**Hand-over note, customer visit: teaching robot**

The customer makes teaching equipment and sells it through dealers to schools and colleges. They want a programmable tracked robot with a gripper arm and a pan-tilt camera, for lessons in vision and handling. Volume is 1,000 a year.

What it must do:
- Drive at 0.25 m/s or more, turn on the spot, climb a 15° carpeted ramp and cross 10 mm cable covers.
- Pick up objects 20 to 70 mm wide and up to 100 g from the floor it drives on.
- Look 80° to each side and 50° down, measure the distance to obstacles ahead, and show the battery voltage.
- Run for 1 hour at 15 W average.
- Keep its tracks still while the computer starts, and have one switch that cuts all drives.

Limits:
- It ships assembled in a 550 × 250 × 370 mm box, and should fit with the arm in any position.
- 2.6 kg at most, because pupils carry it.
- Indoor use. Expect bumps into walls; allow for 5 g.

It must take:
- The schools' single-board computer: 85 × 56 mm, M2.5 holes at 58 × 49 mm, 40-pin header.
- The dealers' 11.1 V, 2.5 Ah packs, 68 × 56 × 19 mm, and 12.6 V, 1 A charger with a 5.5 × 2.1 mm plug.
- Teachers' own sensors, on M3 screws.

Dealers do the repairs. Drives, tracks and wheels must come off with hand tools.

Works cost should stay under €350, for a shelf price near €700. They expect small changes each school year and don't want to pay for them in tooling.

The maker assembles in house and has a small machine shop and printers. Regular suppliers cover moulding, casting, stamping, sheet work, turning, extrusion, rubber, circuit boards and coating.

## Design

## What the ramp, the carpet and the arm ask for

I size the drive at the limit of 2.6 kg (25.5 N), with rolling resistance taken as 10 % of weight.

- **Ramp, 15°:** 25.5 × sin 15° + 2.6 = 9.2 N, or 4.6 N a track.
- **Turn on the spot, friction 0.7:** the road wheels span 168 mm and the tracks stand 182 mm apart. 0.7 × 25.5 × 168 / (4 × 182) + 1.3 = 5.4 N a track. This is the larger of the two.
- **Arm stretched level with 100 g:** the load hangs 206 mm from the shoulder, 0.20 N m. The hand (210 g, estimated) adds 0.30 and the upper arm 0.05, so 0.55 N m in all.

## Layout and what loses

| Choice | Taken | Alternative, and why it loses |
|---|---|---|
| Aiming the arm | Robot turns on its tracks | A turntable needs another servo and bearing for a motion the tracks already give |
| Frame | Laser-cut, folded aluminium | Ten moulds at an assumed €6,000 are €20 a robot over three years, and each yearly change recuts steel |
| Jaws | Parallel, on four-bar links | Simple pivoted jaws about 89 mm long lean 23° each at 70 mm opening and squeeze the block out |
| Motor gearing | 1:30 | 1:50 gives 102 rpm, 0.24 m/s, too slow; 1:20 gives 0.087 N m rated, too weak |
| Shoulder servo | 1.96 N m stalled | A 1.1 N m servo holds about a third of that, 0.37 N m, below the 0.55 needed |

The battery lies low at the front, the motors sit at the rear, and the computer stands in a tower between them with the camera on top. With the arm stretched, the tipping moment about the front road wheels is about 0.65 N m. The rest of the robot holds it down with about 1.7 N m (estimate, to be tested).

## Tracks and their drive

The tracks are bought: acetal links 36 mm wide on steel pins, 67 a side. Two toothed plates, 18 mm apart on brass posts, make each sprocket. Fifteen teeth at 9.3 mm taut pitch give 139.5 mm a turn and a pin circle of 22.4 mm radius.

| | Needed | Available |
|---|---|---|
| Track motor | 5.4 N × 22.4 mm = 0.12 N m | 0.13 rated, 0.6 stalled |
| Shoulder | 0.55 N m | 0.65 rated, 1.96 stalled |
| Wrist | 0.27 N m | 0.65 rated, 1.96 stalled |

A servo's rated torque is taken as a third of its stall torque.

The sprocket overhangs the motor shaft. The track pulls 20 mm beyond the gearbox boss, and at stall it pulls 0.6 / 0.0224 = 27 N. That bends the 6 mm shaft with 0.54 N m, about 25 MPa.

Each side has five 37 mm wheels on 626 bearings and M6 bolts. The top roller's bolt stands in an upright slot with 24 mm of travel, and raising it makes the track taut. Friction holds it there, so its spacer is aluminium and its nut is drawn to 3 N m, about 2.5 kN. The other spacers are nylon, in round holes, at 1 N m.

## Arm and gripper

Double-shaft servos sit at both ends of a 74 mm upper arm. A disc on each side carries the bracket cheeks, so neither shoulder nor wrist hangs on one side.

One servo closes both jaws through two meshing toothed links with their axes 22 mm apart. The links are 42 mm long. With the jaws shut, each pad presses with 0.65 / (2 × 0.042) = 7.7 N at rated torque. At an assumed friction of 0.4 the two pads hold 6 N, against 1 N of load.

At stall, half the torque crosses the teeth: 0.98 / 0.011 = 89 N. On one tooth tip, with 4.4 mm lever and a root 2.84 × 2 mm, that is 146 MPa. 5052-H32 yields not far above this, so the links are 7075-T6.

The gear and pivot holes in the gripper frame are reamed in one jig, because they set the gears' centre distance.

## Pieces, materials and processes at 1,000 a year

| Family | Material | Process | What it asks of the shape |
|---|---|---|---|
| Frame, tower, brackets, jaws, sprocket plates | 5052-H32, 1.5 and 2 mm | Laser, brake where folded, black anodise | Inside radius of one thickness; clinch nuts for M2.5 and M3 threads |
| Toothed and plain gripper links | 7075-T6, 2 mm | Laser, pivot holes reamed | Flat |
| Wheels, 10,000 a year | Acetal | Moulded, then bored | Even walls, draft, open pockets on one face |
| Sprocket hubs | 6061-T6 | Turned, flats milled | Round, bored from both ends |
| Bushes; jaw posts | Brass; free-cutting steel | Turned | Pivot journals 0.06 mm under the 5 mm eyes |
| Jaw pads | NBR | Die-cut | Flat, 1 mm |
| Driver board | FR4, four layers | Etched and placed | 65 × 56 mm, on the computer's hole pattern |

Only the wheel repeats often enough to earn a mould. Everything folded can change with a new cutting file.

## Power and leads

The 2.5 Ah pack holds 11.1 × 2.5 = 27.8 Wh. The driver board carries the fuses, motor bridges and three converters: 5 V for the computer, 6 V at 8 A for the arm and 6 V at 5 A for the head. Three stalled arm servos take 7.2 A. The bridge inputs are pulled down, so the tracks stand while the computer starts. The charge socket sits in the rear member. The one switch is a push-to-stop button on the tower's rear wall. Its contact opens when pushed and cuts all drives through the driver board, and a lead that comes loose does the same.

The arm's three flat leads are clipped at the shoulder's axis. They cross to the nose in a free loop of 53 mm, so nothing slides in the grommet. The camera's plug passes down a 9.5 × 22 mm way beside the pan servo. Sockets with different pin-outs differ in series or pole count, so a plug fits only where the pin-out suits it.

## Building it and taking it apart

1. Fit motors, sprockets and wheels to each side plate.
2. Join the sides with the front deck, battery tray and rear member.
3. Close the tracks with their last pin and raise the top rollers.
4. Build the tower on the upper deck, with the stop button in its rear wall, and screw it down.
5. Fit the arm, then the hand.
6. Draw the lower leads up and plug them in, with the stop button's, while the roof is off.
7. Fit roof, sensor, pan servo and camera; plug their leads in from the tower's open right side.

M3 slots in the upper deck, the nose and the side flanges take teachers' sensors.

## Check against the brief

| Target | Verdict |
|---|---|
| 0.25 m/s | Met: 170 rpm × 139.5 mm = 0.40 m/s unloaded, about 0.30 on the level with a pack down to 9 V |
| Turn on the spot, 15° ramp | Met on torque: the turn needs 0.12 N m, and a motor stalls at 0.6 × 9 / 12 = 0.45 with the pack down to 9 V. Rated torque is only 7 % above the need, at an assumed friction, so heating in long turns is to be tested, as is the grip of plastic links on carpet |
| 10 mm cable covers | Met on clearance, 14.5 mm under the side plates; crossing to be tested |
| 100 g, 20 to 70 mm wide | Met: jaws open from 0 to 82 mm and hold 6 N against 1 N |
| From the floor | Met: with the hand dipped 8° when the arm is at its lowest, 60° down, and steeper when the arm is higher |
| Camera 80° sideways, 50° down | Met: 90° and 60° |
| Distance, battery voltage | Voltage met. Distance met for tall obstacles while the arm is low and out of the sensor's view, but missed for low ones: the sensor looks out 190 mm above the floor. Before release, a second range sensor with a narrow beam must go low on the nose. Open jaws reach 58 mm to each side and the tracks begin at 73 mm, so its place and beam have to be worked out, and its view past the open jaws tested. The model doesn't have this sensor |
| 1 h at 15 W | Met: 27.8 / 15 = 1.9 h before converter losses |
| Still at start, one switch | The switch is the stop button on the rear wall. The rest is planned in the driver board's circuit, which is not drawn; to be tested |
| 550 × 250 × 370 mm | Met for every pose above the floor: about 489 long with the arm out, 218 wide, 328 high with the arm up |
| 2.6 kg | Met: the budget is 2.0 kg, but the pieces add up to about 2.3 kg |
| 5 g bumps | Missed at the shoulder: upright with 100 g, the arm loads it with 5 × 0.55 = 2.75 N m, above the 1.96 stalled. Jaws that meet the wall first can be hit with 5 × 25.5 = 128 N. A slipping clutch at the shoulder and a folded driving pose have to be worked out. The rest is to be tested; the gripper frame sees about 55 MPa |
| Computer, packs, charger, M3 sensors | Met in size: posts at 58 × 49 mm, 70 mm between the stops for the 68 mm pack, a 5.5 × 2.1 mm socket, 3.4 mm slots. The dealers have to confirm their pack's plug and that it gives 10 A; the charging circuit is not drawn yet |
| Repairs with hand tools | Met for servos, motors, tracks and wheels: screws and nuts hold them, and a track opens by pushing out one pin |
| €350 | Not costed. Folded sheet, bought tracks and servos, and no turntable serve it, but suppliers' prices have to be added up before release |

Trade-offs I accept:
- The camera hangs on its tilt servo alone.
- The tracks have no suspension.

Still open:
- The arm has no brake and sinks when power goes off. The customer has to say whether that will do among pupils; if not, the shoulder needs a brake or a spring.
- Near the top of the arm's travel, only the controller keeps the hand off the tower. A hard stop must be added; the model has none.
- The shoulder works at 85 % of its rated torque with the arm stretched, so long holds will warm it. A timed hold must show how much; if it overheats, it needs a stronger servo.

One thing I don't accept is a stop out of reach. A stalled shoulder presses with 1.96 / 0.074 = 26 N at the wrist, and a switch on the driver board would lie inside the tower. So the one switch is a red 29 mm button on the tower's rear wall, away from the arm. Pushing it also lets the arm sink.

design.py (build123d, millimetres) builds the pieces and their assembly, and ends with product, the parts list, where each made piece names the folder of its shop programs. Its other words: bodies: what moves as one, the first standing still; joins: how the copies of a body hold; joints: a tree, each at 0 in the pose drawn; loops: pins that close a linkage; couples: gears, screws, belts and cables; rolls: how it runs on the floor; cables: drawn only; order: each copy with the way it comes from, and how far; show: about six seconds of the product at work; along: threaded on before the wire is fixed; yearly: how many are made in a year; spec: the ratings, loads, sizes and flows of such a product; drives: what moves each axis; tools: tool points with their payload. Part 1 of 3:

FILE: design.py
"""Tracked vision robot with a gripper arm and a pan-tilt camera. The nose points to -y, the robot's left is +x."""
from functools import cache
from math import acos, atan2, copysign, cos, degrees, dist, hypot, radians, sin, tan

from build123d import *


SIDES = (1, -1)  # left, right
FRAME_T, COVER_T = 2, 1.5  # sheet gauges; every inside bend radius is one thickness
M1_6, M2, M2_5, M3, M4, M6 = 1.6, 2, 2.5, 3, 4, 6  # threads
M2_FREE, M2_5_FREE, M3_CLOSE, M3_FREE, M6_FREE = 2.4, 2.9, 3.2, 3.4, 6.4  # clearance holes
M3_WASHER_T, LEAD_IN, SEAM = 0.5, 0.3, 0.3
EDGE_BREAK = 0.3  # chamfer on the cut edges of the side plates, which are too long to be tumbled; the edges are drawn square
CLINCH_HOLE, CLINCH_D, CLINCH_H, CLINCH_SHANK = 4.2, 6.3, 1.5, 0.9  # self-clinching nuts M2.5 and M3
GROMMET_HOLE, GROMMET_SLOT, GROMMET_WALL, GROMMET_LIP = 15, (15, 9), 1, 1.5  # their bores pass a servo's plug beside two leads
WIRE_D = 1.3  # AWG 22, 0.33 mm2
CLIP, CLIP_WALL, CLIP_WAY, CLIP_L = (12, 10), 0.8, 3 * WIRE_D, 6  # it grips three flat leads of three wires

# Running gear; places are (y, z)
TRACK_X, TRACK_W, TRACK_PITCH, TRACK_LINKS = 91, 36, 9.2, 67
PIN_D, PIN_L, PIN_PLAY, KNUCKLE_R, GROUSER_H = 1.5, 34, 0.2, 1.8, 2.7
TAUT_PITCH = TRACK_PITCH + PIN_PLAY / 2  # each pin is pulled against its eye
LINK_WEB = (-1, 1.2)
LINK_GAP = 0.25
LEAD_KNUCKLES = [(-13.4, -6.6), (-2, 2), (6.6, 13.4)]
TRAIL_KNUCKLES = [(-TRACK_W / 2, -13.6), (-6.4, -2.2), (2.2, 6.4), (13.6, TRACK_W / 2)]
TOOTH_ROW_X, WINDOW_W, HORN_X, HORN_H = 10, 3.2, 5.5, 4.6
WHEEL_D, WHEEL_W, WHEEL_WALL, WHEEL_RIBS = 37, 8, 2.2, 8
BEARING_D, BEARING_W, BEARING_RING = 19, 6, 10.2  # ball bearing 626
SEAT_D, SEAT_SHOULDER_D, BEAD_D = BEARING_D - 0.1, 16, BEARING_D - 0.6
SEAT = [(BEARING_D + 0.2, 0), (BEAD_D, -0.55), (BEAD_D, -0.7), (SEAT_D, (BEARING_W - WHEEL_W) / 2), (SEAT_D, -(BEARING_W + WHEEL_W) / 2)]  # diameter, way in; the bead sets the bearing 1 mm deep
AXLE_Z = WHEEL_D / 2 + KNUCKLE_R + GROUSER_H
ROAD_WHEELS = [(-87, AXLE_Z), (0, AXLE_Z), (81, AXLE_Z)]
IDLER, SPROCKET, ROLLER_Y, ROLLER_SLOT = (-114, 54), (113, 61), 17.5, (70, 94)
SPROCKET_TEETH, SPROCKET_TIP_R, SPROCKET_RING_R, SPROCKET_SPOKE = 15, 24.3, 17.5, 9.5
SPROCKET_R = TAUT_PITCH / 2 / sin(radians(180 / SPROCKET_TEETH))
POST_CIRCLE_R, POST_L = 13, 2 * TOOTH_ROW_X - FRAME_T
HUB_D, HUB_GAP, HUB_TENON_D, HUB_TENON_FLATS, HUB_TENON_L = 14, 1, 7.5, 6, 1.8  # the gap is to the motor's boss
HUB_BORE_L, HUB_THREAD_L, HUB_SET_SCREW, HUB_CHAMFER, M4_DRILL = 15.5, 8, 5, 0.4, 3.3
MOTOR_D, GEARBOX_L, CAN_D, CAN_L, MOTOR_OFFSET, MOTOR_CIRCLE_R = 37, 22, 33, 24, 7, 15.5  # JGB37 gearmotor face
MOTOR_BOSS_D, MOTOR_BOSS_L, SHAFT_D, SHAFT_FLAT, SHAFT_FLAT_L, SHAFT_L = 12, 6, 6, 2.5, 12, 21
MOTOR_HOLES = [(MOTOR_CIRCLE_R * sin(radians(a)), MOTOR_CIRCLE_R * cos(radians(a)) - MOTOR_OFFSET) for a in range(30, 360, 60)]  # the shaft lies midway between two holes
MOTOR_SCREWS = MOTOR_HOLES[1:5]  # the four whose heads stay clear of the hub

# Frame
INNER_X = 65
OUTER_X = INNER_X + FRAME_T
SIDE_TOP, SIDE_FLANGE_X, SIDE_FLANGE_Y = 116.5, 51, (-20, 119)
EAR_HOLE = (123.5, 109)  # in the side plate's rear ear, set clear of the flange's bend relief
DECK_Z, DECK_Y, DECK_HALF = SIDE_TOP + FRAME_T, (-21, 123), 64
DECK_SCREW_X, DECK_SCREW_Y, DECK_SLOTS_Y = 57, (-10, 113), [(3.5, 43.5), (54.5, 100.5)]
CABLE_WAYS, DECK_CLIPS = [(0, 5.5), (0, 86.5)], [(22, -69), (28, -38)]  # inside the tower and under the front deck
AIR_WAY = (55, 57)  # in the upper deck under the computer
FRONT_DECK_Z, FRONT_DECK_REAR, NOSE_Y, NOSE_ANGLE, NOSE_L, CHIN_L = 90, -30, -93.5, 50, 34, 24
FRONT_FLANGE_H, FRONT_SCREW_DEPTH, FRONT_SCREW_Y, NOSE_SCREW_S = 12.5, 7.5, -68, 17
NOSE_SLOTS = [(9.5, 35), (16.5, 39), (23.5, 35)]  # way up the nose, outer end
NOSE_SOLID = 24  # the slots stop under the shoulder bracket
CHIN_HALF, CHIN_RELIEF = 47, (2, 6)  # the chin leaves room for a spanner on the idlers' nuts
TRAY_Z, TRAY_Y, TRAY_ARMS_REAR, TRAY_H, TRAY_SCREWS = 35, (-87, -21), -56, 14, [(-76, 43), (-63, 43)]
STOP_X, STOP_Y, STOP_H = 35, (-53, -33), 11  # inner faces of the pack's end stops
BATTERY, STRAP_W, STRAP_T = (68, 56, 19), 12, 1  # three 18650 cells side by side
REAR_EDGE, REAR_H, REAR_FLANGE, REAR_SCREWS = [(158.5, 49), (150.5, 82)], 30, 12.5, [(-7.5, -6), (-7.5, 6)]
JACK_X, JACK_THREAD, JACK_THREAD_L, JACK_D, JACK_L, JACK_POLE, JACK_NUT = 50, 8, 5.5, 11, 7, 3, (10, 2)  # charge socket

# Tower
HOOD_HALF, HOOD_TOP, HOOD_FOOT_X, HOOD_SCREW_X = 42, 173.5, 30, 36
FRONT_WALL = [(-4, DECK_Z), (-19, DECK_Z), (-19, 142.5), (9, HOOD_TOP), (19, HOOD_TOP)]
REAR_WALL = [(96, DECK_Z), (112, DECK_Z), (112, 149.5), (95, HOOD_TOP), (82, HOOD_TOP)]
BUTTON_AT, BUTTON_THREAD, BUTTON_THREAD_L, BUTTON_L = (-24, 136.5), 16, 10, 28  # stop button in the rear wall, clear of the leads behind it
BUTTON_COLLAR_D, BUTTON_HEAD, BUTTON_H, BUTTON_NUT = 20, (29, 12), 24, (19, 3)
HOOD_FOOT_Y, HOOD_SCREW_Y = (-11, 102), (14, 88.5)
ROOF_Z, TURRET_HALF, TURRET_TOP, TURRET_FOOT_X, TURRET_FOOT_Y = HOOD_TOP + COVER_T, 26, 209.5, 17, (24.5, 85.5)
TURRET = [(29.5, ROOF_Z), (13, ROOF_Z), (13, 203), (26, TURRET_TOP), (85, TURRET_TOP), (95, 203), (95, ROOF_Z), (80.5, ROOF_Z)]
TURRET_WAY = (9.5, 44, 66)  # width beside the pan servo, front and rear end
DISPLAY_Z, DISPLAY_WINDOW, DISPLAY_SCREWS, DISPLAY_POST = 134, (15, 8), [(-7.7, -7.5), (7.7, -7.5)], 4
MODULE_HOLE, MODULE_T, SONAR_T = 2.2, 1.2, 1.4  # boards of display, camera and sensor
SONAR_Z, SONAR_CAN_D, SONAR_CAN_X, SONAR_POST, SONAR_SOCKET_X = 190, 16, 13, 2, -13
SONAR_SCREWS = [(s * 20.5, k * 8.2) for s in SIDES for k in SIDES]
CARRIER_POSTS, CARRIER_POST_H = [(s * 30, y) for s in SIDES for y in (14.5, 77.5)], 8
CARRIER_Z = DECK_Z + CARRIER_POST_H
COMPUTER, COMPUTER_Y, COMPUTER_POST_H, BOARD_POST_H = (85, 56, 1.4), 46, 6, 11
POST_STUD, POST_DEPTH = 6, 5.2  # male and female thread of the nylon standoffs
COMPUTER_Z = CARRIER_Z + COVER_T + COMPUTER_POST_H
BOARD, BOARD_X, BOARD_HOLE_D, BOARD_CORNER = (65, 56, 1.6), 10, 2.7, 3  # Raspberry Pi HAT outline
HEADER_PIN_1, HEADER_PITCH = (24.13, -23.23), 2.54  # Raspberry Pi 40-pin header
BOARD_HOLES = [(s * 29, k * 24.5) for s in SIDES for k in SIDES]  # Raspberry Pi pattern, 58 x 49
BOARD_Z = COMPUTER_Z + COMPUTER[2] + BOARD_POST_H
BOARD_PORTS = {"battery": (18.5, 22), "left motor": (-7.5, 23.5), "right motor": (-18.5, 23.5), "display": (1.8, 23.5), "charge": (10.3, 24.7),
               "shoulder": (28.3, -15.3), "wrist": (28.3, -4.2), "gripper": (28.3, 6.9), "pan": (-28.3, -14.5), "tilt": (-28.3, -3), "sonar": (-28.3, 10.5), "stop": (-18.3, 14)}  # keyed sockets
PORT_ANGLES = {name: 180 if name == "battery" else 0 if y > 12 else 270 if x > 0 else 90 for name, (x, y) in BOARD_PORTS.items()}
PORT_KINDS = {"Battery": ["battery"], "Charge lead": ["charge"], "Display": ["display"], "Two-pole": ["left motor", "right motor"], "Servo": ["shoulder", "wrist", "gripper", "pan", "tilt"], "Sensor": ["sonar"], "Stop lead": ["stop"]}
PH_PITCH, XH_PITCH, VH_PITCH, PH_PLUG_TOP, XH_PLUG_TOP, VH_PLUG_TOP = 2, 2.5, 3.96, 8, 9.8, 14  # JST PH, XH and VH
PORT_SERIES = {name: {"battery": "VH", "charge": "PH", "display": "PH", "stop": "PH"}.get(name, "XH") for name in BOARD_PORTS}  # only sockets of one pin-out share series and pole count
BOARD_POSTS = [(BOARD_X + x, COMPUTER_Y + y) for x, y in BOARD_HOLES]

# Servos: 40 x 20 standard case, 25-tooth spline, discs with four M3 on a 14 circle
SERVO_L, SERVO_W, SERVO_SHAFT, SERVO_BELOW, SERVO_LUG_T = 40, 20, 10, 27.5, 2.5
SERVO_LUGS = [(SERVO_L / 2 - SERVO_SHAFT + s * 24.5, k * 5) for s in SIDES for k in SIDES]
SERVO_DISC_Z, SPLINE_D, SPLINE_TEETH = 20.5, 5.9, 25
DISC_D, DISC_T, DISC_FLOOR, DISC_HUB_D, DISC_L = 20, 2.5, 2, 9, 5.9
IDLER_DISC_T, IDLER_HUB_L, IDLER_PIN_D, IDLER_RECESS = 3, 3.3, 5, 0.5
DISC_HOLES = [(7, 0), (0, 7), (-7, 0), (0, -7)]
ARM_SERVO_HALF, ARM_SERVO_BOSS = 18, 13
ARM_SERVO_SCREWS = {1: [(27.3, -7), (27.3, 7)], -1: [(20.3, -7), (27.3, 0), (20.3, 7)]}  # on the output's side and on the idler's

# Arm; the hand's sizes run from the wrist axis
SHOULDER, ARM_L, ARM_ANGLE = (-110, 108), 74, 40
CHEEK_X, CHEEK_R = 25, 12.5
ARM_TOP, ARM_COVER = 12.5, (15, 59)
SHOULDER_BOLTS = [(0, NOSE_SLOTS[0][0]), (5, NOSE_SLOTS[1][0]), (-5, NOSE_SLOTS[1][0]), (0, NOSE_SLOTS[2][0])]
ARM_CLIPS = [((-9, 0), 45), ((-5, -52), 0)]  # place and turn under the two servos; the first lies at the shoulder's axis
WRIST_WEB, WRIST_WEB_Z = 29, (8, 33)
SHOULDER_WAY, WRIST_WAY = (14, NOSE_SLOTS[1][0]), (14, sum(WRIST_WEB_Z) / 2)  # cable ways beside the left cheeks
HAND_TOP, HAND_HALF, HAND_ROOF, HAND_NOSE = 49, 20.5, 61, 78
GRIP_SERVO_Y, GRIP_POST_H = -53, 12
SECTOR_TEETH, SECTOR_MODULE, SECTOR_PRESSURE, SECTOR_BACKLASH = 11, 2, 25, 0.3
SECTOR_X, SECTOR_TIP_R, SECTOR_ROOT_R = SECTOR_TEETH * SECTOR_MODULE / 2, 13, 8.6
FOLLOWER, LINK_L, LINK_ANGLE, LINK_EYE_R, PIVOT_D = (4.5, -72.5), 42, 18, 4, 5
SECTOR_LINK_W, FOLLOWER_W, SECTOR_LOBE_D, SCALLOP_R = 7, 4, 7.4, 8
DISC_Z = GRIP_POST_H + SERVO_LUG_T - SERVO_DISC_Z
LINK_Z = DISC_Z - COVER_T - FRAME_T  # a shim keeps the driven teeth clear of the disc
BUSH_D, BUSH_PLAY, PIVOT_PLAY = 6.5, 0.1, 0.06
JOURNAL_D, JOURNAL_L, PIVOT_BUSH_L = PIVOT_D - PIVOT_PLAY, FRAME_T + 2 * BUSH_PLAY, -LINK_Z - 2 * FRAME_T - BUSH_PLAY
SPIGOT_HOLE, SPIGOT_D, SPIGOT_L = 4.5, 4.46, 1.8  # of the pivot bushes
HUB_BUSH_HOLE, HUB_BUSH_D, HUB_BUSH_BORE, HUB_BUSH_FLANGE = 11, 11.05, DISC_HUB_D + 0.1, (13, 1)
JAW_H, JAW_OUT, JAW_KNEE, JAW_TIP, JAW_ANGLE, JAW_REAR, JAW_FACE = 27, 12.5, -12, -29.5, 18, 22, -3.5
JAW_PIVOTS = [(0, 0), (SECTOR_X - FOLLOWER[0], GRIP_SERVO_Y - FOLLOWER[1])]
JAW_TAB_W, JAW_TAB_L, JAW_TAB_HOLE, JAW_TAB_SLOT = 11, 8.3, 5.5, 7
PAD, PAD_CORNER = (23, 24, 1), 2
JAW_SPACER_L, JAW_POST_THREAD = 11, 6
JAW_POST_L = JAW_H - JAW_SPACER_L - JOURNAL_L
JAW_Z = LINK_Z - BUSH_PLAY - JAW_SPACER_L + JAW_H / 2
CUBE = 27

# Camera head; the bracket's sizes run from the pan disc, the cradle's from the tilt axis
PAN_Y, TILT_AXIS, TILT_ANGLE = 44, (6.5, 55), 13
PAN_Z = TURRET_TOP + SERVO_DISC_Z
BRACKET_HALF, BRACKET_FRONT, BRACKET_REAR, APRON_H = 20.5, -16, 25, 24
CRADLE_HALF, CRADLE_FACE, LENS_Z, CRADLE_H, LENS_D, CAMERA_POST = 17, -27.5, 7, 32, 14, 8
CAMERA_SCREWS = [(s * 12, k * 12) for s in SIDES for k in SIDES]
MICRO_LUGS, MICRO_SPACER, MICRO_SPLINE_D, MICRO_TIP, HORN_T, HORN_SCREWS = (-8.5, 19.5), 6, 4.8, 11, 1.5, (8, 13)


def polar(r, angle, centre=(0, 0)):
    return centre[0] + r * cos(radians(angle)), centre[1] + r * sin(radians(angle))


def heading(a, b):
    return degrees(atan2(b[1] - a[1], b[0] - a[0]))


def side(x):
    """The plane at x, drawn in (y, z)."""
    return Plane.YZ.offset(x)


def front(y):
    """The plane at y, drawn in (x, z)."""
    return Plane.XZ.offset(-y)


def level(z):
    return Plane.XY.offset(z)


def slope(a, b):
    """The plane through two (y, z) points, drawn in x and the way from a to b."""
    turn = radians(heading(a, b))
    return Plane((0, *a), x_dir=(1, 0, 0), z_dir=(0, -sin(turn), cos(turn)))


def outline(plane, corners):
    """A polygon of (u, v) or (u, v, radius) corners."""
    points = [c[:2] for c in corners]
    if sum(a[0] * b[1] - a[1] * b[0] for a, b in zip(points, points[1:] + points[:1])) < 0:
        points.reverse()
    with BuildSketch(plane) as sketch:
        Polygon(*points, align=None)
        for u, v, r in (c for c in corners if len(c) > 2):
            fillet(sketch.vertices().sort_by_distance((u, v, 0))[0], r)
    return sketch.sketch


def mirrored(corners):
    """The corners of a half outline, followed by their mirror image."""
    return corners + [(-c[0], *c[1:]) for c in reversed(corners)]


def box(plane, u0, v0, u1, v1, *radius):
    return outline(plane, [(u, v, *radius) for u, v in ((u0, v0), (u1, v0), (u1, v1), (u0, v1))])


def strip(plane, points, t):
    """The section of a bent sheet: points run along one face, and the metal lies t to their left."""
    ways = [heading(a, b) for a, b in zip(points, points[1:])]
    near, far = [], []
    for point, before, after in zip(points, ways[:1] + ways, ways + ways[-1:]):
        turn = (after - before + 180) % 360 - 180
        radii = [(), ()] if abs(turn) < 1e-6 else [(2 * abs(t),), (abs(t),)][::1 if turn * t > 0 else -1]
        near.append((*point, *radii[0]))
        far.append((*polar(t / cos(radians(turn / 2)), before + turn / 2 + 90, point), *radii[1]))
    return outline(plane, near + far[::-1])


def circles(plane, points, d):
    with BuildSketch(plane) as sketch:
        with Locations(*points):
            Circle(d / 2)
    return sketch.sketch


def slots(plane, ends, w):
    """Round-ended slots, each between two centres."""
    with BuildSketch(plane) as sketch:
        for a, b in ends:
            with Locations(((a[0] + b[0]) / 2, (a[1] + b[1]) / 2)):
                SlotCenterToCenter(dist(a, b), w, rotation=heading(a, b))
    return sketch.sketch


def cable_slot(plane, middle):
    length, width = GROMMET_SLOT
    return slots(plane, [[(middle[0], middle[1] + s * (length - width) / 2) for s in SIDES]], width)


def seam(z, u0, v0, u1, v1, radius):
    """The groove where two shells of a case meet."""
    with BuildSketch(level(z)) as groove:
        with Locations(((u0 + u1) / 2, (v0 + v1) / 2)):
            Rectangle(u1 - u0 + 1, v1 - v0 + 1)
            RectangleRounded(u1 - u0 - 2 * SEAM, v1 - v0 - 2 * SEAM, radius - SEAM, mode=Mode.SUBTRACT)
    return groove.sketch


def spline(plane):
    """The 25-tooth servo spline."""
    return outline(plane, [polar(SPLINE_D / 2 - 0.25 * (k % 2), k * 180 / SPLINE_TEETH) for k in range(2 * SPLINE_TEETH)])


def hexagon(plane, flats):
    return outline(plane, [polar(flats / 2 / cos(radians(30)), 60 * k) for k in range(6)])


def both(points):
    """Each (x, v) point on the left and on the right."""
    return [(s * x, v) for s in SIDES for x, v in points]


def shifted(points, by):
    return [(u + by[0], v + by[1]) for u, v in points]


def turned(points, angle):
    return [polar(hypot(*p), heading((0, 0), p) + angle) for p in points]


CUT = dict(both=True, mode=Mode.SUBTRACT)

# Places worked out from the sizes
NOSE_TOP = (NOSE_Y, FRONT_DECK_Z)
NOSE_TIP = polar(-NOSE_L, NOSE_ANGLE, NOSE_TOP)
NOSE = slope(NOSE_TIP, NOSE_TOP)
FRONT_SCREWS = [(FRONT_SCREW_Y, FRONT_DECK_Z - FRONT_SCREW_DEPTH), polar(FRONT_SCREW_DEPTH, NOSE_ANGLE - 90, polar(-NOSE_SCREW_S, NOSE_ANGLE, NOSE_TOP))]
REAR_MIDDLE, REAR_LEAN = tuple((a + b) / 2 for a, b in zip(*REAR_EDGE)), heading(*REAR_EDGE) - 90
REAR_SIDE_SCREWS = shifted(turned(REAR_SCREWS, REAR_LEAN), REAR_MIDDLE)
TRAY_MIDDLE, BATTERY_Z = sum(TRAY_Y) / 2, TRAY_Z + COVER_T
SIDE_SCREWS = [(p, t) for places, t in ((FRONT_SCREWS, FRAME_T), (TRAY_SCREWS, COVER_T), (REAR_SIDE_SCREWS, FRAME_T)) for p in places]  # with the gauge of the flange
HUB_X = INNER_X + MOTOR_BOSS_L + HUB_GAP
HUB_L = TRACK_X + POST_L / 2 - HUB_X
BEARING_X = TRACK_X - BEARING_W / 2
SPACER_L = BEARING_X - OUTER_X
WRIST_MIDDLE = (0, sum(WRIST_WEB_Z) / 2)
WRIST_BOLTS = shifted(turned(DISC_HOLES, 45), WRIST_MIDDLE)
GRIP_POSTS = [(SECTOR_X - u, GRIP_SERVO_Y + v) for u, v in SERVO_LUGS]
GRIP_PIVOTS = [*both([FOLLOWER]), (-SECTOR_X, GRIP_SERVO_Y)]
PAN_SCREWS = [(v, PAN_Y + u) for u, v in SERVO_LUGS]
JAW_NOSE = (JAW_OUT + (JAW_TIP - JAW_KNEE) * tan(radians(JAW_ANGLE)), JAW_TIP)
JAW_TABS = [((JAW_OUT, 9), 180), (polar(8.5, -90 - JAW_ANGLE, (JAW_OUT, JAW_KNEE)), 180 - JAW_ANGLE)]  # root, way in
JAW_SCREWS = [polar(JAW_TAB_HOLE, way, root) for root, way in JAW_TABS]
JAW_STANDOFF_L = JAW_H - 2 * COVER_T


def chain(roller_z):
    """The taut track's pins, one pitch apart on the way round the wheels, and the gap that is left at the end."""
    r = WHEEL_D / 2 + KNUCKLE_R
    wheels = [(ROAD_WHEELS[0], r), (ROAD_WHEELS[-1], r), (SPROCKET, SPROCKET_R), ((ROLLER_Y, roller_z), r), (IDLER, r)]
    pairs = list(zip(wheels, wheels[1:] + wheels[:1]))
    leave = [heading(a, b) - degrees(acos((ra - rb) / dist(a, b))) for (a, ra), (b, rb) in pairs]

    def at(s):
        k, part = int(s // 2) % len(wheels), s % 2
        (a, ra), (b, rb) = pairs[k]
        if part >= 1:
            return polar(rb, leave[k] + (part - 1) * ((leave[(k + 1) % len(wheels)] - leave[k]) % 360), b)
        return tuple(u + (v - u) * part for u, v in zip(polar(ra, leave[k], a), polar(rb, leave[k], b)))

    s = start = dist(*ROAD_WHEELS[:2]) / dist(ROAD_WHEELS[0], ROAD_WHEELS[-1])
    pins = [at(s)]
    for _ in range(TRACK_LINKS):
        s = root(lambda t: dist(at(t), pins[-1]) - TAUT_PITCH, s, s + 1.5)
        pins.append(at(s))
    return pins[:-1], 2 * len(wheels) + start - s


def root(rising, low, high):
    for _ in range(36):
        middle = (low + high) / 2
        low, high = (low, middle) if rising(middle) > 0 else (middle, high)
    return low


ROLLER = (ROLLER_Y, root(lambda z: chain(z)[1], *ROLLER_SLOT))  # raised in its slot until the track is taut; the slot lets out or takes up half a link from here
TRACK_PINS = chain(ROLLER[1])[0]
SPROCKET_PHASE = heading(SPROCKET, max(TRACK_PINS))
AXLES = [*ROAD_WHEELS, IDLER, ROLLER]


# ---- Frame


@cache
def make_left_side_plate():
    wall = SIDE_TOP - 2 * FRAME_T
    y0, y1 = SIDE_FLANGE_Y
    with BuildPart() as plate:
        extrude(outline(side(INNER_X), [
            (y0, wall), (y0, wall - 1.5), (-11, wall - 1.5, 2), (-11, 105, 3), (-33, FRONT_DECK_Z, 4), (*NOSE_TOP, 3), (-114.5, 65, 3),
            (-124.5, 60, 8), (-123.5, 46, 8), (-105, 29), (-96, 14.5, 8), (-82, 14.5, 8), (-76, 20), (-59, 27.5, 10), (-25, 27.5, 10), (-9, 20.5), (-5, 14.5, 6),
            (5, 14.5, 6), (9, 20.5), (27, 27.5, 10), (49, 27.5, 10), (72, 20.5), (76, 14.5, 6), (87, 14.5, 8), (143, 40, 10), (*REAR_EDGE[0], 4), (*REAR_EDGE[1], 3),
            (96, 95.5, 3), (96, 103, 3), (127.5, 105, 4.5), (127.5, 115.5, 4.5), (y1 + 2, 115.5), (y1 + 2, wall - 1.5), (y1, wall - 1.5), (y1, wall)]), FRAME_T)
        extrude(strip(front(y1), [(OUTER_X, wall - 1), (OUTER_X, SIDE_TOP), (SIDE_FLANGE_X, SIDE_TOP)], FRAME_T), y1 - y0)
        face = side(INNER_X)
        for window in ([(-17, 94, 1.2), (0, 107, 4), (27, 107, 1.2), (7, 94, 4)],
                       [(-47, 53, 3), (-41, 69.5, 4), (5, 69.5, 4), (15, 53, 3)],
                       [(30, 53, 3), (26, 69.5, 4), (53, 69.5, 4), (77, 53, 2)]):
            extrude(outline(face, window), FRAME_T, **CUT)
        extrude(slots(face, [[(ROLLER_Y, z) for z in ROLLER_SLOT]], M6_FREE), FRAME_T, **CUT)
        extrude(circles(face, [*ROAD_WHEELS, IDLER], M6_FREE), FRAME_T, **CUT)
        extrude(circles(face, [SPROCKET], MOTOR_BOSS_D + 0.3), FRAME_T, **CUT)
        extrude(circles(face, [*FRONT_SCREWS, *TRAY_SCREWS, *REAR_SIDE_SCREWS, *shifted(MOTOR_SCREWS, SPROCKET), (24, 41), EAR_HOLE], M3_FREE), FRAME_T, **CUT)
        extrude(circles(level(SIDE_TOP), [(DECK_SCREW_X, y) for y in DECK_SCREW_Y], CLINCH_HOLE), FRAME_T, **CUT)
        extrude(slots(level(SIDE_TOP), [[(DECK_SCREW_X, y) for y in ys] for ys in DECK_SLOTS_Y], M3_FREE), FRAME_T, **CUT)
    return plate.part


def make_right_side_plate():
    with BuildPart() as plate:
        mirror(make_left_side_plate(), Plane.YZ)
    return plate.part


def make_front_deck():
    half, set_back = INNER_X - 2 * FRAME_T, 2 * FRAME_T * tan(radians(NOSE_ANGLE / 2)) + 0.3
    top, chin_root = slope(NOSE_TOP, (FRONT_DECK_REAR, FRONT_DECK_Z)), polar(CHIN_RELIEF[1], NOSE_ANGLE, NOSE_TIP)
    with BuildPart() as deck:
        extrude(strip(side(0), [(FRONT_DECK_REAR, FRONT_DECK_Z), NOSE_TOP, chin_root], FRAME_T), half, both=True)
        extrude(strip(side(0), [chin_root, NOSE_TIP, polar(CHIN_L, -NOSE_ANGLE, NOSE_TIP)], FRAME_T), CHIN_HALF, both=True)
        for s in SIDES:
            extrude(box(NOSE, s * (CHIN_HALF + CHIN_RELIEF[0]), 1, s * half, CHIN_RELIEF[1]), -FRAME_T)
        for plane, start, end in ((top, 7, FRONT_DECK_REAR - NOSE_Y), (NOSE, 8, NOSE_L - 7)):
            across = Plane(plane.from_local_coords((0, end, 0)), x_dir=(1, 0, 0), z_dir=-plane.y_dir)
            extrude(strip(across, [(INNER_X, -FRONT_FLANGE_H), (INNER_X, 0), (-INNER_X, 0), (-INNER_X, -FRONT_FLANGE_H)], FRAME_T), end - start)
        extrude(circles(side(0), FRONT_SCREWS, CLINCH_HOLE), INNER_X, **CUT)
        extrude(slots(level(FRONT_DECK_Z), [[(s * 9.5, y), (s * 51.5, y)] for s in SIDES for y in (-46, -77)], 3), FRAME_T, **CUT)
        extrude(slots(NOSE, [[(s * NOSE_SOLID, up), (s * x, up)] for s in SIDES for up, x in NOSE_SLOTS], M3_FREE), FRAME_T, **CUT)
        extrude(circles(NOSE, both([(51.5, NOSE_SLOTS[1][0])]), 8), FRAME_T, **CUT)
        extrude(circles(NOSE, SHOULDER_BOLTS, M3_FREE), FRAME_T, **CUT)
        extrude(cable_slot(NOSE, SHOULDER_WAY), FRAME_T, **CUT)
        # Slots lie in the fold of the nose; the web in the middle carries the shoulder's upper bolt
        upper, lower = (NOSE_Y + set_back, FRONT_DECK_Z), polar(-set_back, NOSE_ANGLE, NOSE_TOP)
        fold = [(upper[0], upper[1] + 1), (upper[0], upper[1] - 3), polar(3, NOSE_ANGLE - 90, lower), polar(-1, NOSE_ANGLE - 90, lower), (NOSE_Y - 1, FRONT_DECK_Z + 1)]
        for x, reach in both([(41.5, 14.5), (12, 8)]):
            extrude(outline(side(x), fold), reach, **CUT)
    return deck.part


def make_battery_tray():
    """Two arms carry it between the side plates, and two bent stops keep the pack from sliding out of its strap."""
    floor, half = level(TRAY_Z), STOP_X - COVER_T - 1
    with BuildPart() as tray:
        extrude(outline(floor, mirrored([(half, TRAY_Y[0]), (half, TRAY_Y[1], 2)])), COVER_T)
        for x, (y0, y1), h in ((INNER_X, (TRAY_Y[0], TRAY_ARMS_REAR), TRAY_H), (STOP_X + COVER_T, STOP_Y, STOP_H)):
            extrude(strip(front(y1), [(-x, TRAY_Z + h), (-x, TRAY_Z), (x, TRAY_Z), (x, TRAY_Z + h)], COVER_T), y1 - y0)
        extrude(circles(side(0), TRAY_SCREWS, CLINCH_HOLE), INNER_X, **CUT)
        for s in SIDES:
            y = TRAY_MIDDLE + s * BATTERY[1] / 2
            extrude(box(floor, -STRAP_W / 2 - 0.15, y, STRAP_W / 2 + 0.15, y + s * 2 * STRAP_T), COVER_T, **CUT)  # slot for the strap
            extrude(box(floor, s * 8, TRAY_MIDDLE - 23, s * 26, TRAY_MIDDLE + 23, 4), COVER_T, **CUT)  # air way
            extrude(box(floor, s * 36, TRAY_Y[0] + 8, s * 56, TRAY_ARMS_REAR - 8, 4), COVER_T, **CUT)
    return tray.part


def make_rear_member():
    with BuildPart() as member:
        extrude(strip(Plane.XY, [(INNER_X, -REAR_FLANGE), (INNER_X, 0), (-INNER_X, 0), (-INNER_X, -REAR_FLANGE)], FRAME_T), REAR_H / 2, both=True)
        extrude(circles(side(0), REAR_SCREWS, CLINCH_HOLE), INNER_X, **CUT)
        extrude(slots(front(0), [[(s * 7, z), (s * 39, z)] for s in SIDES for z in (-8.5, 0, 8.5)], 5), FRAME_T, **CUT)
        extrude(circles(front(0), both([(JACK_X, 0)]), JACK_THREAD + 0.2), FRAME_T, **CUT)  # the charge socket fits with either edge up
    return member.part


def make_upper_deck():
    with BuildPart() as deck:
        extrude(box(level(SIDE_TOP), -DECK_HALF, DECK_Y[0], DECK_HALF, DECK_Y[1], 2), FRAME_T)
        face = level(DECK_Z)
        screws = [(DECK_SCREW_X, y) for y in DECK_SCREW_Y] + [(HOOD_FOOT_X, y) for y in HOOD_FOOT_Y]
        extrude(circles(face, both(screws), M3_FREE), FRAME_T, **CUT)
        extrude(circles(face, CARRIER_POSTS, CLINCH_HOLE), FRAME_T, **CUT)
        rows = [(DECK_SCREW_X, ys) for ys in DECK_SLOTS_Y] + [(33, (24, 44)), (33, (54, 68)), (33, (85, 93))]
        extrude(slots(face, [[(s * x, y) for y in ys] for s in SIDES for x, ys in rows] + [[(-46, 9), (-46, 25)]], M3_FREE), FRAME_T, **CUT)
        extrude(slots(face, [[(44, 5), (44, 28)]], 13), FRAME_T, **CUT)
        extrude(circles(face, CABLE_WAYS, GROMMET_HOLE), FRAME_T, **CUT)
        extrude(box(face, -AIR_WAY[0] / 2, COMPUTER_Y - AIR_WAY[1] / 2, AIR_WAY[0] / 2, COMPUTER_Y + AIR_WAY[1] / 2, 5), FRAME_T, **CUT)
    return deck.part


# ---- Running gear


def make_wheel():
    """The outer face is up, and the bearing snaps in behind a bead; the inner face is cored out between ribs."""
    rim, seat, shoulder, top, draft = WHEEL_D / 2, SEAT_D / 2, SEAT_SHOULDER_D / 2, WHEEL_W / 2, 0.1
    with BuildPart() as wheel:
        revolve(outline(Plane.XZ, [(shoulder, -top), (rim, -top), (rim - draft, top, 0.6), *[(d / 2, top + z) for d, z in SEAT], (shoulder, -BEARING_W / 2)]))
        with BuildSketch(level(-top)) as pockets:
            Circle(rim - WHEEL_WALL)
            Circle(seat + 1.6, mode=Mode.SUBTRACT)
            with PolarLocations(rim / 2, WHEEL_RIBS):
                Rectangle(rim, 1.1, mode=Mode.SUBTRACT)
            fillet(pockets.vertices(), 1)
        extrude(pockets.sketch, WHEEL_W - WHEEL_WALL, taper=1, mode=Mode.SUBTRACT)
        fillet(wheel.edges().filter_by_position(Axis.Z, top - WHEEL_WALL - 0.01, top - WHEEL_WALL + 0.01).filter_by(lambda e: seat + 1 < hypot(*tuple(e @ 0.5)[:2]) < rim - 1), 0.6)
    return wheel.part


def sprocket_face():
    """A pin seat lies on +x."""
    step = 360 / SPROCKET_TEETH
    with BuildSketch() as face:
        flanks = ((SPROCKET_R - 0.5, -step / 2 + 5.2), (SPROCKET_TIP_R, -3), (SPROCKET_TIP_R, 3), (SPROCKET_R - 0.5, step / 2 - 5.2))
        Polygon(*[polar(r, (k + 0.5) * step + a) for k in range(SPROCKET_TEETH) for r, a in flanks], align=None)
        with PolarLocations(SPROCKET_R, SPROCKET_TEETH):
            Circle(KNUCKLE_R + 0.3, mode=Mode.SUBTRACT)
        with BuildSketch(mode=Mode.PRIVATE) as window:
            Circle(SPROCKET_RING_R)
            split(bisect_by=Plane.YZ.offset(-SPROCKET_SPOKE), keep=Keep.BOTTOM)
            fillet(window.vertices().filter_by(lambda v: abs(v.Y) > 1), 1.5)
        with PolarLocations(0, 3):
            add(window.sketch, mode=Mode.SUBTRACT)
        with PolarLocations(POST_CIRCLE_R, 3):
            Circle(M3_FREE / 2, mode=Mode.SUBTRACT)
    return face.sketch


def tenon(plane, play):
    with BuildSketch(plane) as section:
        Circle((HUB_TENON_D + play) / 2)
        Rectangle(2 * HUB_TENON_D, HUB_TENON_FLATS + play, mode=Mode.INTERSECT)
    return section.sketch


def make_inner_sprocket():
    with BuildPart() as plate:
        extrude(sprocket_face(), FRAME_T)
        extrude(circles(Plane.XY, [(0, 0)], HUB_D + 0.25), FRAME_T, **CUT)
    return plate.part


def make_outer_sprocket():
    with BuildPart() as plate:
        extrude(sprocket_face(), FRAME_T)
        extrude(tenon(Plane.XY, 0.2), FRAME_T, **CUT)
    return plate.part


def make_sprocket_hub():
    """Bored for the 6 mm motor shaft; two flats at the top drive the outer sprocket."""
    r, c, top, point = HUB_D / 2, HUB_CHAMFER, HUB_L + HUB_TENON_L, tan(radians(31))
    bore, pilot, core = SHAFT_D / 2, SHAFT_D / 2 - 0.1, M4_DRILL / 2
    with BuildPart() as hub:
        revolve(outline(Plane.XZ, [(bore + c, 0), (r - c, 0), (r, c), (r, HUB_L - c), (r - c, HUB_L), (HUB_TENON_D / 2, HUB_L), (HUB_TENON_D / 2, top),
                                   (M4 / 2, top), (M4 / 2, top - HUB_THREAD_L), (core, top - HUB_THREAD_L),
                                   (core, HUB_BORE_L + 1 + (pilot - core) * point), (pilot, HUB_BORE_L + 1), (pilot, HUB_BORE_L), (bore, HUB_BORE_L), (bore, c)]))
        for s in SIDES:
            extrude(box(level(HUB_L), -r, s * HUB_TENON_FLATS / 2, r, s * r), HUB_TENON_L, mode=Mode.SUBTRACT)
        extrude(circles(side(0), [(0, HUB_SET_SCREW)], M4), r, mode=Mode.SUBTRACT)
    return hub.part


# ---- Tower


def make_front_wall():
    face, roof = front(FRONT_WALL[1][0]), slope(*FRONT_WALL[2:4])
    w, h = DISPLAY_WINDOW
    with BuildPart() as wall:
        extrude(strip(side(0), FRONT_WALL, -COVER_T), HOOD_HALF, both=True)
        extrude(slots(roof, [[(s * 15.5, up), (s * 29.5, up)] for s in SIDES for up in (13.5, 28.5)], 4.5), COVER_T, **CUT)
        extrude(slots(roof, [[(0, 13.5), (0, 29.5)]], 3), COVER_T, **CUT)
        extrude(box(face, -w / 2, DISPLAY_Z - h / 2, w / 2, DISPLAY_Z + h / 2), COVER_T, **CUT)
        extrude(circles(face, shifted(DISPLAY_SCREWS, (0, DISPLAY_Z)), M2_FREE), COVER_T, **CUT)
        extrude(circles(level(DECK_Z), both([(HOOD_FOOT_X, HOOD_FOOT_Y[0])]), CLINCH_HOLE), COVER_T, **CUT)
        extrude(circles(level(HOOD_TOP), both([(HOOD_SCREW_X, HOOD_SCREW_Y[0])]), CLINCH_HOLE), COVER_T, **CUT)
    return wall.part


def make_rear_wall():
    face = front(REAR_WALL[1][0])
    with BuildPart() as wall:
        extrude(strip(side(0), REAR_WALL, COVER_T), HOOD_HALF, both=True)
        extrude(slots(face, [[(15.5, z), (33.5, z)] for z in (131.5, 139.5)], 4.5), COVER_T, **CUT)
        extrude(circles(face, [BUTTON_AT], BUTTON_THREAD + 0.2), COVER_T, **CUT)
        extrude(slots(face, [[(0, 130), (0, 143)]], 3), COVER_T, **CUT)
        extrude(circles(level(DECK_Z), both([(HOOD_FOOT_X, HOOD_FOOT_Y[1])]), CLINCH_HOLE), COVER_T, **CUT)
        extrude(circles(level(HOOD_TOP), both([(HOOD_SCREW_X, HOOD_SCREW_Y[1])]), CLINCH_HOLE), COVER_T, **CUT)
        extrude(slots(level(HOOD_TOP), [[(s * TURRET_FOOT_X, 78), (s * TURRET_FOOT_X, TURRET_FOOT_Y[1])] for s in SIDES], 8), COVER_T, **CUT)  # room for screw heads
    return wall.part


def make_roof():
    with BuildPart() as roof:
        extrude(box(level(HOOD_TOP), -HOOD_HALF, FRONT_WALL[3][0], HOOD_HALF, REAR_WALL[3][0], 2), COVER_T)
        extrude(circles(level(ROOF_Z), both([(HOOD_SCREW_X, y) for y in HOOD_SCREW_Y] + [(TURRET_FOOT_X, y) for y in TURRET_FOOT_Y]), M3_FREE), COVER_T, **CUT)
        extrude(slots(level(ROOF_Z), [[(s * 16, 48), (s * 16, 68)] for s in SIDES], 9), COVER_T, **CUT)  # cable ways
    return roof.part


def make_turret():
    face, top = front(TURRET[1][0]), level(TURRET_TOP)
    half, y0, y1 = SERVO_W / 2 + 0.3, PAN_Y - SERVO_SHAFT - 0.4, PAN_Y - SERVO_SHAFT + SERVO_L + 0.4
    with BuildPart() as turret:
        extrude(strip(side(0), TURRET, -COVER_T), TURRET_HALF, both=True)
        extrude(box(top, -half, y0, half, y1), COVER_T, **CUT)
        extrude(box(top, -SERVO_W / 2 - TURRET_WAY[0], TURRET_WAY[1], 0, TURRET_WAY[2], 2), COVER_T, **CUT)  # cable way
        extrude(box(top, -2.8, y0 - 1.4, 2.8, y1), COVER_T, **CUT)  # way for the lead's sleeve
        extrude(circles(top, PAN_SCREWS, M3_FREE), COVER_T, **CUT)
        extrude(circles(face, both([(SONAR_CAN_X, SONAR_Z)]), SONAR_CAN_D + 0.4), COVER_T, **CUT)
        extrude(circles(face, shifted(SONAR_SCREWS, (0, SONAR_Z)), M2_FREE), COVER_T, **CUT)
        extrude(slots(slope(*TURRET[2:4]), [[(0, 6.2), (0, 9.2)]], 2), COVER_T, **CUT)
        extrude(slots(front(TURRET[-2][0]), [[(0, 185), (0, 195.5)]], 3), COVER_T, **CUT)
        extrude(circles(level(ROOF_Z), both([(TURRET_FOOT_X, y) for y in TURRET_FOOT_Y]), CLINCH_HOLE), COVER_T, **CUT)
        extrude(box(level(ROOF_Z), -11, PAN_SCREWS[-1][1] - 6, 11, PAN_SCREWS[0][1] + 6, 2), COVER_T, **CUT)  # room for a nut driver
    return turret.part


def make_carrier():
    face = level(CARRIER_Z)
    with BuildPart() as plate:
        extrude(outline(face, [(-35, 9.5, 4), (35, 9.5, 4), (35, 16.5, 1), (44, 16.5, 3), (44, 75.5, 3), (35, 75.5, 1), (35, 82.5, 4), (-35, 82.5, 4)]), COVER_T)
        extrude(circles(face, CARRIER_POSTS, M3_FREE), COVER_T, **CUT)
        extrude(circles(face, BOARD_POSTS, CLINCH_HOLE), COVER_T, **CUT)
        extrude(box(face, -27, COMPUTER_Y - 18, 34, COMPUTER_Y + 18, 5), COVER_T, **CUT)  # air way
    return plate.part


def make_driver_board():
    with BuildPart() as board:
        with BuildSketch():
            RectangleRounded(*BOARD[:2], BOARD_CORNER)
            with Locations(*BOARD_HOLES):
                Circle(BOARD_HOLE_D / 2, mode=Mode.SUBTRACT)
            with Locations(BOARD_PORTS["battery"]), GridLocations(VH_PITCH, 0, 2, 1):
                Circle(1.7 / 2, mode=Mode.SUBTRACT)  # pins of the battery socket
        extrude(amount=BOARD[2])
    return board.part


# ---- Camera head


def make_camera_bracket():
    flat, wall = BRACKET_HALF - 2 * COVER_T, 2 * COVER_T
    nose = BRACKET_FRONT - wall
    cheek = [(BRACKET_FRONT, wall), (BRACKET_REAR, wall), (BRACKET_REAR, 21, 4), (12.5, 33, 4), (12.5, 55, 4), (22, 67, 5), (21, 77, 5), (-5, 77, 8), (BRACKET_FRONT, 63, 8)]
    with BuildPart() as bracket:
        extrude(strip(front(BRACKET_REAR), [(-BRACKET_HALF, wall + 1), (-BRACKET_HALF, 0), (BRACKET_HALF, 0), (BRACKET_HALF, wall + 1)], COVER_T), BRACKET_REAR - BRACKET_FRONT)
        for s in SIDES:
            extrude(outline(side(s * (BRACKET_HALF - COVER_T / 2)), cheek), COVER_T / 2, both=True)
        extrude(slots(side(0), [[(9, z), (19, z - 10)] for z in (27, 18.5)], 4), BRACKET_HALF, **CUT)
        extrude(outline(side(0), [(6.5, 70.5, 0.8), (14.5, 75, 0.8), (14.5, 66, 0.8)]), BRACKET_HALF, **CUT)
        extrude(circles(side(0), [TILT_AXIS], 7), BRACKET_HALF, **CUT)
        extrude(circles(side(-BRACKET_HALF), [(TILT_AXIS[0] - r, TILT_AXIS[1]) for r in HORN_SCREWS], M1_6), COVER_T, **CUT)
        extrude(strip(side(0), [(nose, wall + 1), (nose, 0), (BRACKET_FRONT + 1, 0)], COVER_T), flat, both=True)
        extrude(outline(front(nose + COVER_T), mirrored([(flat, wall), (flat, APRON_H, 2), (12, APRON_H, 2), (7, APRON_H - 4, 2)])), COVER_T)
        extrude(outline(front(nose), [(-4, 17, 0.8), (4, 17, 0.8), (0, 10, 0.8)]), COVER_T, **CUT)
        extrude(circles(Plane.XY, DISC_HOLES, M3_FREE), COVER_T, **CUT)
        extrude(circles(Plane.XY, [(0, 0)], 6.5), COVER_T, **CUT)
    return bracket.part


def make_camera_cradle():
    root, low, high = CRADLE_FACE + 2 * COVER_T, LENS_Z - CRADLE_H / 2, LENS_Z + CRADLE_H / 2
    cheeks = {1: [(root, low), (-14, low, 3), (-7, 4, 3), (-7, high, 3), (root, high)],
              -1: [(root, low), (-9, low, 3), (-4, low - 3, 3), (4, low - 3, 3), (9, -4, 4), (9, 12, 4), (4, high, 3), (root, high)]}
    with BuildPart() as cradle:
        extrude(strip(level(low), [(-CRADLE_HALF, root + 1), (-CRADLE_HALF, CRADLE_FACE), (CRADLE_HALF, CRADLE_FACE), (CRADLE_HALF, root + 1)], COVER_T), CRADLE_H)
        for s, cheek in cheeks.items():
            extrude(outline(side(s * (CRADLE_HALF - COVER_T / 2)), cheek), COVER_T / 2, both=True)
        extrude(circles(front(CRADLE_FACE), [(0, LENS_Z)], LENS_D + 0.5), COVER_T, **CUT)
        extrude(circles(front(CRADLE_FACE), shifted(CAMERA_SCREWS, (0, LENS_Z)), M2_FREE), COVER_T, **CUT)
        extrude(outline(side(-CRADLE_HALF), [(-6, -5.8, 5), (6, -5.8, 5), (6, 10, 5), (-6, 10, 5)]), COVER_T, **CUT)  # servo's gear tower
        extrude(circles(side(-CRADLE_HALF), [(0, z) for z in MICRO_LUGS], M2_FREE), COVER_T, **CUT)
    return cradle.part

# ---- Arm


def make_shoulder_bracket():
    """Drawn round the shoulder axis."""
    tip = (NOSE_TIP[0] - SHOULDER[0], NOSE_TIP[1] - SHOULDER[1])
    base = slope(tip, polar(1, NOSE_ANGLE, tip))
    lower, upper = 4, 28
    on_base = lambda up, out: polar(out, NOSE_ANGLE + 90, polar(up, NOSE_ANGLE, tip))
    wall = 2 * FRAME_T
    across = Plane(base.from_local_coords((0, upper, 0)), x_dir=(1, 0, 0), z_dir=-base.y_dir)
    with BuildPart() as bracket:
        extrude(strip(across, [(-CHEEK_X, wall + 0.5), (-CHEEK_X, 0), (CHEEK_X, 0), (CHEEK_X, wall + 0.5)], FRAME_T), upper - lower)
        knee = on_base(lower, wall + (on_base(lower, wall)[0] + CHEEK_R) / sin(radians(NOSE_ANGLE)))
        cheek = [on_base(lower, wall), on_base(upper, wall), on_base(upper, wall + 1.5), (CHEEK_R, -8, 4), (CHEEK_R, 0), (-CHEEK_R, 0), (*knee, 12)]
        for s in SIDES:
            plane = side(s * (CHEEK_X - FRAME_T / 2))
            extrude(outline(plane, cheek), FRAME_T / 2, both=True)
            extrude(circles(plane, [(0, 0)], 2 * CHEEK_R), FRAME_T / 2, both=True)
        extrude(circles(side(0), DISC_HOLES, M3_FREE), CHEEK_X, **CUT)
        extrude(circles(side(0), [(0, 0)], 6.5), CHEEK_X, **CUT)
        extrude(circles(side(0), [(-1, -19)], 2.8), CHEEK_X, **CUT)
        extrude(circles(base, SHOULDER_BOLTS, M3_FREE), FRAME_T, **CUT)
        extrude(cable_slot(base, SHOULDER_WAY), FRAME_T, **CUT)
    return bracket.part


ARM_SCREWS = {s: [(-u, v) for u, v in holes] + [(u - ARM_L, v) for u, v in holes] for s, holes in ARM_SERVO_SCREWS.items()}


def arm_plate_face(plane, half, screws):
    with BuildSketch(plane) as face:
        with Locations((-ARM_L / 2, 0)):
            SlotCenterToCenter(ARM_L, 2 * half)
            Circle(3, mode=Mode.SUBTRACT)
        with Locations((0, 0), (-ARM_L, 0)):
            Circle(ARM_SERVO_BOSS / 2 + 0.1, mode=Mode.SUBTRACT)
        with Locations(*screws):
            Circle(M2_FREE / 2, mode=Mode.SUBTRACT)
    return face.sketch


def make_left_arm_plate():
    out, half = ARM_SERVO_HALF + COVER_T, ARM_TOP - 2 * COVER_T
    with BuildPart() as plate:
        extrude(arm_plate_face(side(ARM_SERVO_HALF), half, ARM_SCREWS[1]), COVER_T)
        extrude(strip(front(-ARM_COVER[0]), [(out, half - 0.5), (out, ARM_TOP), (0.3 - ARM_SERVO_HALF, ARM_TOP)], COVER_T), ARM_COVER[1] - ARM_COVER[0])
    return plate.part


def make_right_arm_plate():
    with BuildPart() as plate:
        extrude(arm_plate_face(side(-ARM_SERVO_HALF - COVER_T), ARM_TOP - 1, ARM_SCREWS[-1]), COVER_T)
    return plate.part


def make_wrist_bracket():
    root, (low, high) = 2 * FRAME_T - WRIST_WEB, WRIST_WEB_Z
    reach = CHEEK_R / sin(radians(45))  # the cheeks slant at 45 degrees
    cheek = [(root, low), (-reach - low + 2, low), polar(CHEEK_R, 235), polar(CHEEK_R, 45), (reach - high, high, 12), (root, high)]
    with BuildPart() as bracket:
        extrude(strip(level(low), [(-CHEEK_X, root + 0.5), (-CHEEK_X, -WRIST_WEB), (CHEEK_X, -WRIST_WEB), (CHEEK_X, root + 0.5)], FRAME_T), high - low)
        for s in SIDES:
            plane = side(s * (CHEEK_X - FRAME_T / 2))
            extrude(outline(plane, cheek), FRAME_T / 2, both=True)
            extrude(circles(plane, [(0, 0)], 2 * CHEEK_R), FRAME_T / 2, both=True)
        extrude(circles(side(0), turned(DISC_HOLES, 45), M3_FREE), CHEEK_X, **CUT)
        extrude(circles(side(0), [(0, 0)], 6.5), CHEEK_X, **CUT)
        extrude(circles(side(0), [(-12.5, 12.5)], 2.8), CHEEK_X, **CUT)
        extrude(circles(front(-WRIST_WEB), WRIST_BOLTS, M3_FREE), FRAME_T, **CUT)
        extrude(cable_slot(front(-WRIST_WEB), WRIST_WAY), FRAME_T, **CUT)
    return bracket.part


def make_gripper_frame():
    root = -WRIST_WEB - 2 * FRAME_T
    with BuildPart() as frame:
        extrude(strip(side(0), [(root - 1, HAND_TOP), (-WRIST_WEB, HAND_TOP), (-WRIST_WEB, -FRAME_T), (root - 1, -FRAME_T)], -FRAME_T), HAND_HALF, both=True)
        extrude(outline(level(HAND_TOP - FRAME_T), mirrored([(HAND_HALF, root), (HAND_HALF, -HAND_ROOF, 6)])), FRAME_T)
        extrude(outline(level(-FRAME_T), mirrored([(HAND_HALF, root), (HAND_HALF, root - 3), (29.5, -44, 3), (29.5, -61.5, 4), (8, -HAND_NOSE, 5)])), FRAME_T)
        extrude(circles(level(HAND_TOP), [(x, 6 - HAND_ROOF) for x in (-8, 0, 8)], M3_FREE), FRAME_T, **CUT)
        extrude(circles(front(-WRIST_WEB), WRIST_BOLTS, M3_FREE), FRAME_T, **CUT)
        extrude(cable_slot(front(-WRIST_WEB), WRIST_WAY), FRAME_T, **CUT)
        extrude(circles(Plane.XY, GRIP_POSTS, M3_FREE), FRAME_T, **CUT)
        # Four holes, reamed in one jig, set the centres of the sectors and the followers
        extrude(circles(Plane.XY, GRIP_PIVOTS, SPIGOT_HOLE), FRAME_T, **CUT)
        extrude(circles(Plane.XY, [(SECTOR_X, GRIP_SERVO_Y)], HUB_BUSH_HOLE), FRAME_T, **CUT)
    return frame.part


def link_face(w):
    """A link along +x with an eye at its far end."""
    with BuildSketch() as face:
        Rectangle(LINK_L, w, align=(Align.MIN, Align.CENTER))
        with Locations((0, 0), (LINK_L, 0)):
            Circle(LINK_EYE_R)
        with Locations((LINK_L, 0)):
            Circle(PIVOT_D / 2, mode=Mode.SUBTRACT)
    return face.sketch


def sector_face(angles):
    """A hub with involute teeth at these angles."""
    base = SECTOR_X * cos(radians(SECTOR_PRESSURE))
    involute = lambda r: degrees(tan(acos(base / r)) - acos(base / r))
    half = lambda r: 90 / SECTOR_TEETH - degrees(SECTOR_BACKLASH / 4 / SECTOR_X) + involute(SECTOR_X) - involute(r)
    with BuildSketch() as face:
        Circle(SECTOR_ROOT_R)
        for a in angles:
            with BuildLine():
                flanks = [[polar(r, a + s * half(r)) for r in (base, SECTOR_X + 0.3, SECTOR_TIP_R)] for s in SIDES]
                for flank in flanks:
                    ThreePointArc(*flank)
                Line(flanks[0][2], flanks[1][2])
                Polyline(flanks[0][0], (0, 0), flanks[1][0])
            make_face()
    return face.sketch


def scallop(s):
    """Room for the follower's eye in side s of a sector's link, when the jaws are shut."""
    return circles(Plane.XY, [(GRIP_SERVO_Y - FOLLOWER[1], s * (FOLLOWER_W / 2 + SCALLOP_R))], 2 * SCALLOP_R)


def make_drive_sector():
    with BuildPart() as sector:
        extrude(link_face(SECTOR_LINK_W), FRAME_T)
        extrude(sector_face([-90 - LINK_ANGLE - k * 360 / SECTOR_TEETH for k in range(-1, 4)]), FRAME_T)
        extrude(slots(Plane.XY, [DISC_HOLES[:2]], SECTOR_LOBE_D), FRAME_T)
        extrude(scallop(-1), FRAME_T, **CUT)
        extrude(circles(Plane.XY, DISC_HOLES[:2], M3_FREE), FRAME_T, **CUT)
        extrude(circles(Plane.XY, [(0, 0)], M3_CLOSE), FRAME_T, **CUT)
    return sector.part


def make_sector_shim():
    with BuildPart() as shim:
        extrude(circles(Plane.XY, [(0, 0)], 2 * SECTOR_ROOT_R), COVER_T)
        extrude(slots(Plane.XY, [DISC_HOLES[:2]], SECTOR_LOBE_D), COVER_T)
        extrude(circles(Plane.XY, [(0, 0), *DISC_HOLES[:2]], M3_FREE), COVER_T, **CUT)
    return shim.part


def make_driven_sector():
    with BuildPart() as sector:
        extrude(link_face(SECTOR_LINK_W), FRAME_T)
        extrude(sector_face([90 + LINK_ANGLE + (k - 0.5) * 360 / SECTOR_TEETH for k in range(-1, 4)]), FRAME_T)
        extrude(scallop(1), FRAME_T, **CUT)
        extrude(circles(Plane.XY, [(0, 0)], PIVOT_D), FRAME_T, **CUT)
    return sector.part


def make_follower_link():
    with BuildPart() as link:
        extrude(link_face(FOLLOWER_W), FRAME_T)
        extrude(circles(Plane.XY, [(0, 0)], PIVOT_D), FRAME_T, **CUT)
    return link.part


def turned_end(d, shoulder, length):
    """The corners of a journal or spigot, from its shoulder to its lead-in."""
    return [(d / 2, shoulder), (d / 2, shoulder + length - copysign(LEAD_IN, length)), (d / 2 - LEAD_IN, shoulder + length)]


def make_pivot_bush():
    """The spigot stands in the gripper frame, and the link turns on the journal."""
    bore, r = M3_CLOSE / 2, BUSH_D / 2
    with BuildPart() as bush:
        revolve(outline(Plane.XZ, [(bore, -SPIGOT_L), *turned_end(SPIGOT_D, 0, -SPIGOT_L)[::-1], (r, 0), (r, PIVOT_BUSH_L),
                                   *turned_end(JOURNAL_D, PIVOT_BUSH_L, JOURNAL_L), (bore, PIVOT_BUSH_L + JOURNAL_L)]))
    return bush.part


def make_hub_bush():
    """Pressed into the gripper frame, it centres the hub of the servo's disc."""
    bore, (flange, t) = HUB_BUSH_BORE / 2, HUB_BUSH_FLANGE
    with BuildPart() as bush:
        revolve(outline(Plane.XZ, [(bore, LEAD_IN - t), (bore + LEAD_IN, -t), (flange / 2, -t), (flange / 2, 0), *turned_end(HUB_BUSH_D, 0, SPIGOT_L), (bore, SPIGOT_L)]))
    return bush.part


def make_jaw_post():
    """Its thread holds it to the jaw's plate on the pivot bolt, and the link turns on its journal."""
    bore, r = M3_CLOSE / 2, BUSH_D / 2
    with BuildPart() as post:
        revolve(outline(Plane.XZ, [(M3 / 2, JAW_POST_THREAD), (M3 / 2, 0), (r, 0), (r, JAW_POST_L), *turned_end(JOURNAL_D, JAW_POST_L, JOURNAL_L),
                                   (bore, JAW_POST_L + JOURNAL_L), (bore, JAW_POST_THREAD)]))
    return post.part


# The jaws are drawn as the left one, round its front pivot, with z = 0 midway between plate and sole.
JAW_PLAN = [(-3.4, 3, 3), (2.5, 12), (2, 24, 4.4), (JAW_OUT, 24, 4.4), (JAW_OUT, JAW_KNEE, 3), (*JAW_NOSE, 3)]


def make_left_jaw_plate():
    top, root, start = JAW_H / 2 + COVER_T, JAW_FACE + 2 * COVER_T, -5.3
    with BuildPart() as plate:
        extrude(outline(level(JAW_H / 2), JAW_PLAN + [(root, JAW_TIP), (root, start), (root + 1, start), (root + 1, -3.6), (-3.4, -3.6, 3)]), COVER_T)
        extrude(strip(front(start), [(root + 0.5, top), (JAW_FACE, top), (JAW_FACE, -top)], COVER_T), start - JAW_TIP)
        extrude(circles(level(top), JAW_PIVOTS, M3_FREE), COVER_T, **CUT)
        extrude(circles(level(top), JAW_SCREWS, M2_5_FREE), COVER_T, **CUT)
    return plate.part


def make_right_jaw_plate():
    with BuildPart() as plate:
        mirror(make_left_jaw_plate(), Plane.YZ)
    return plate.part
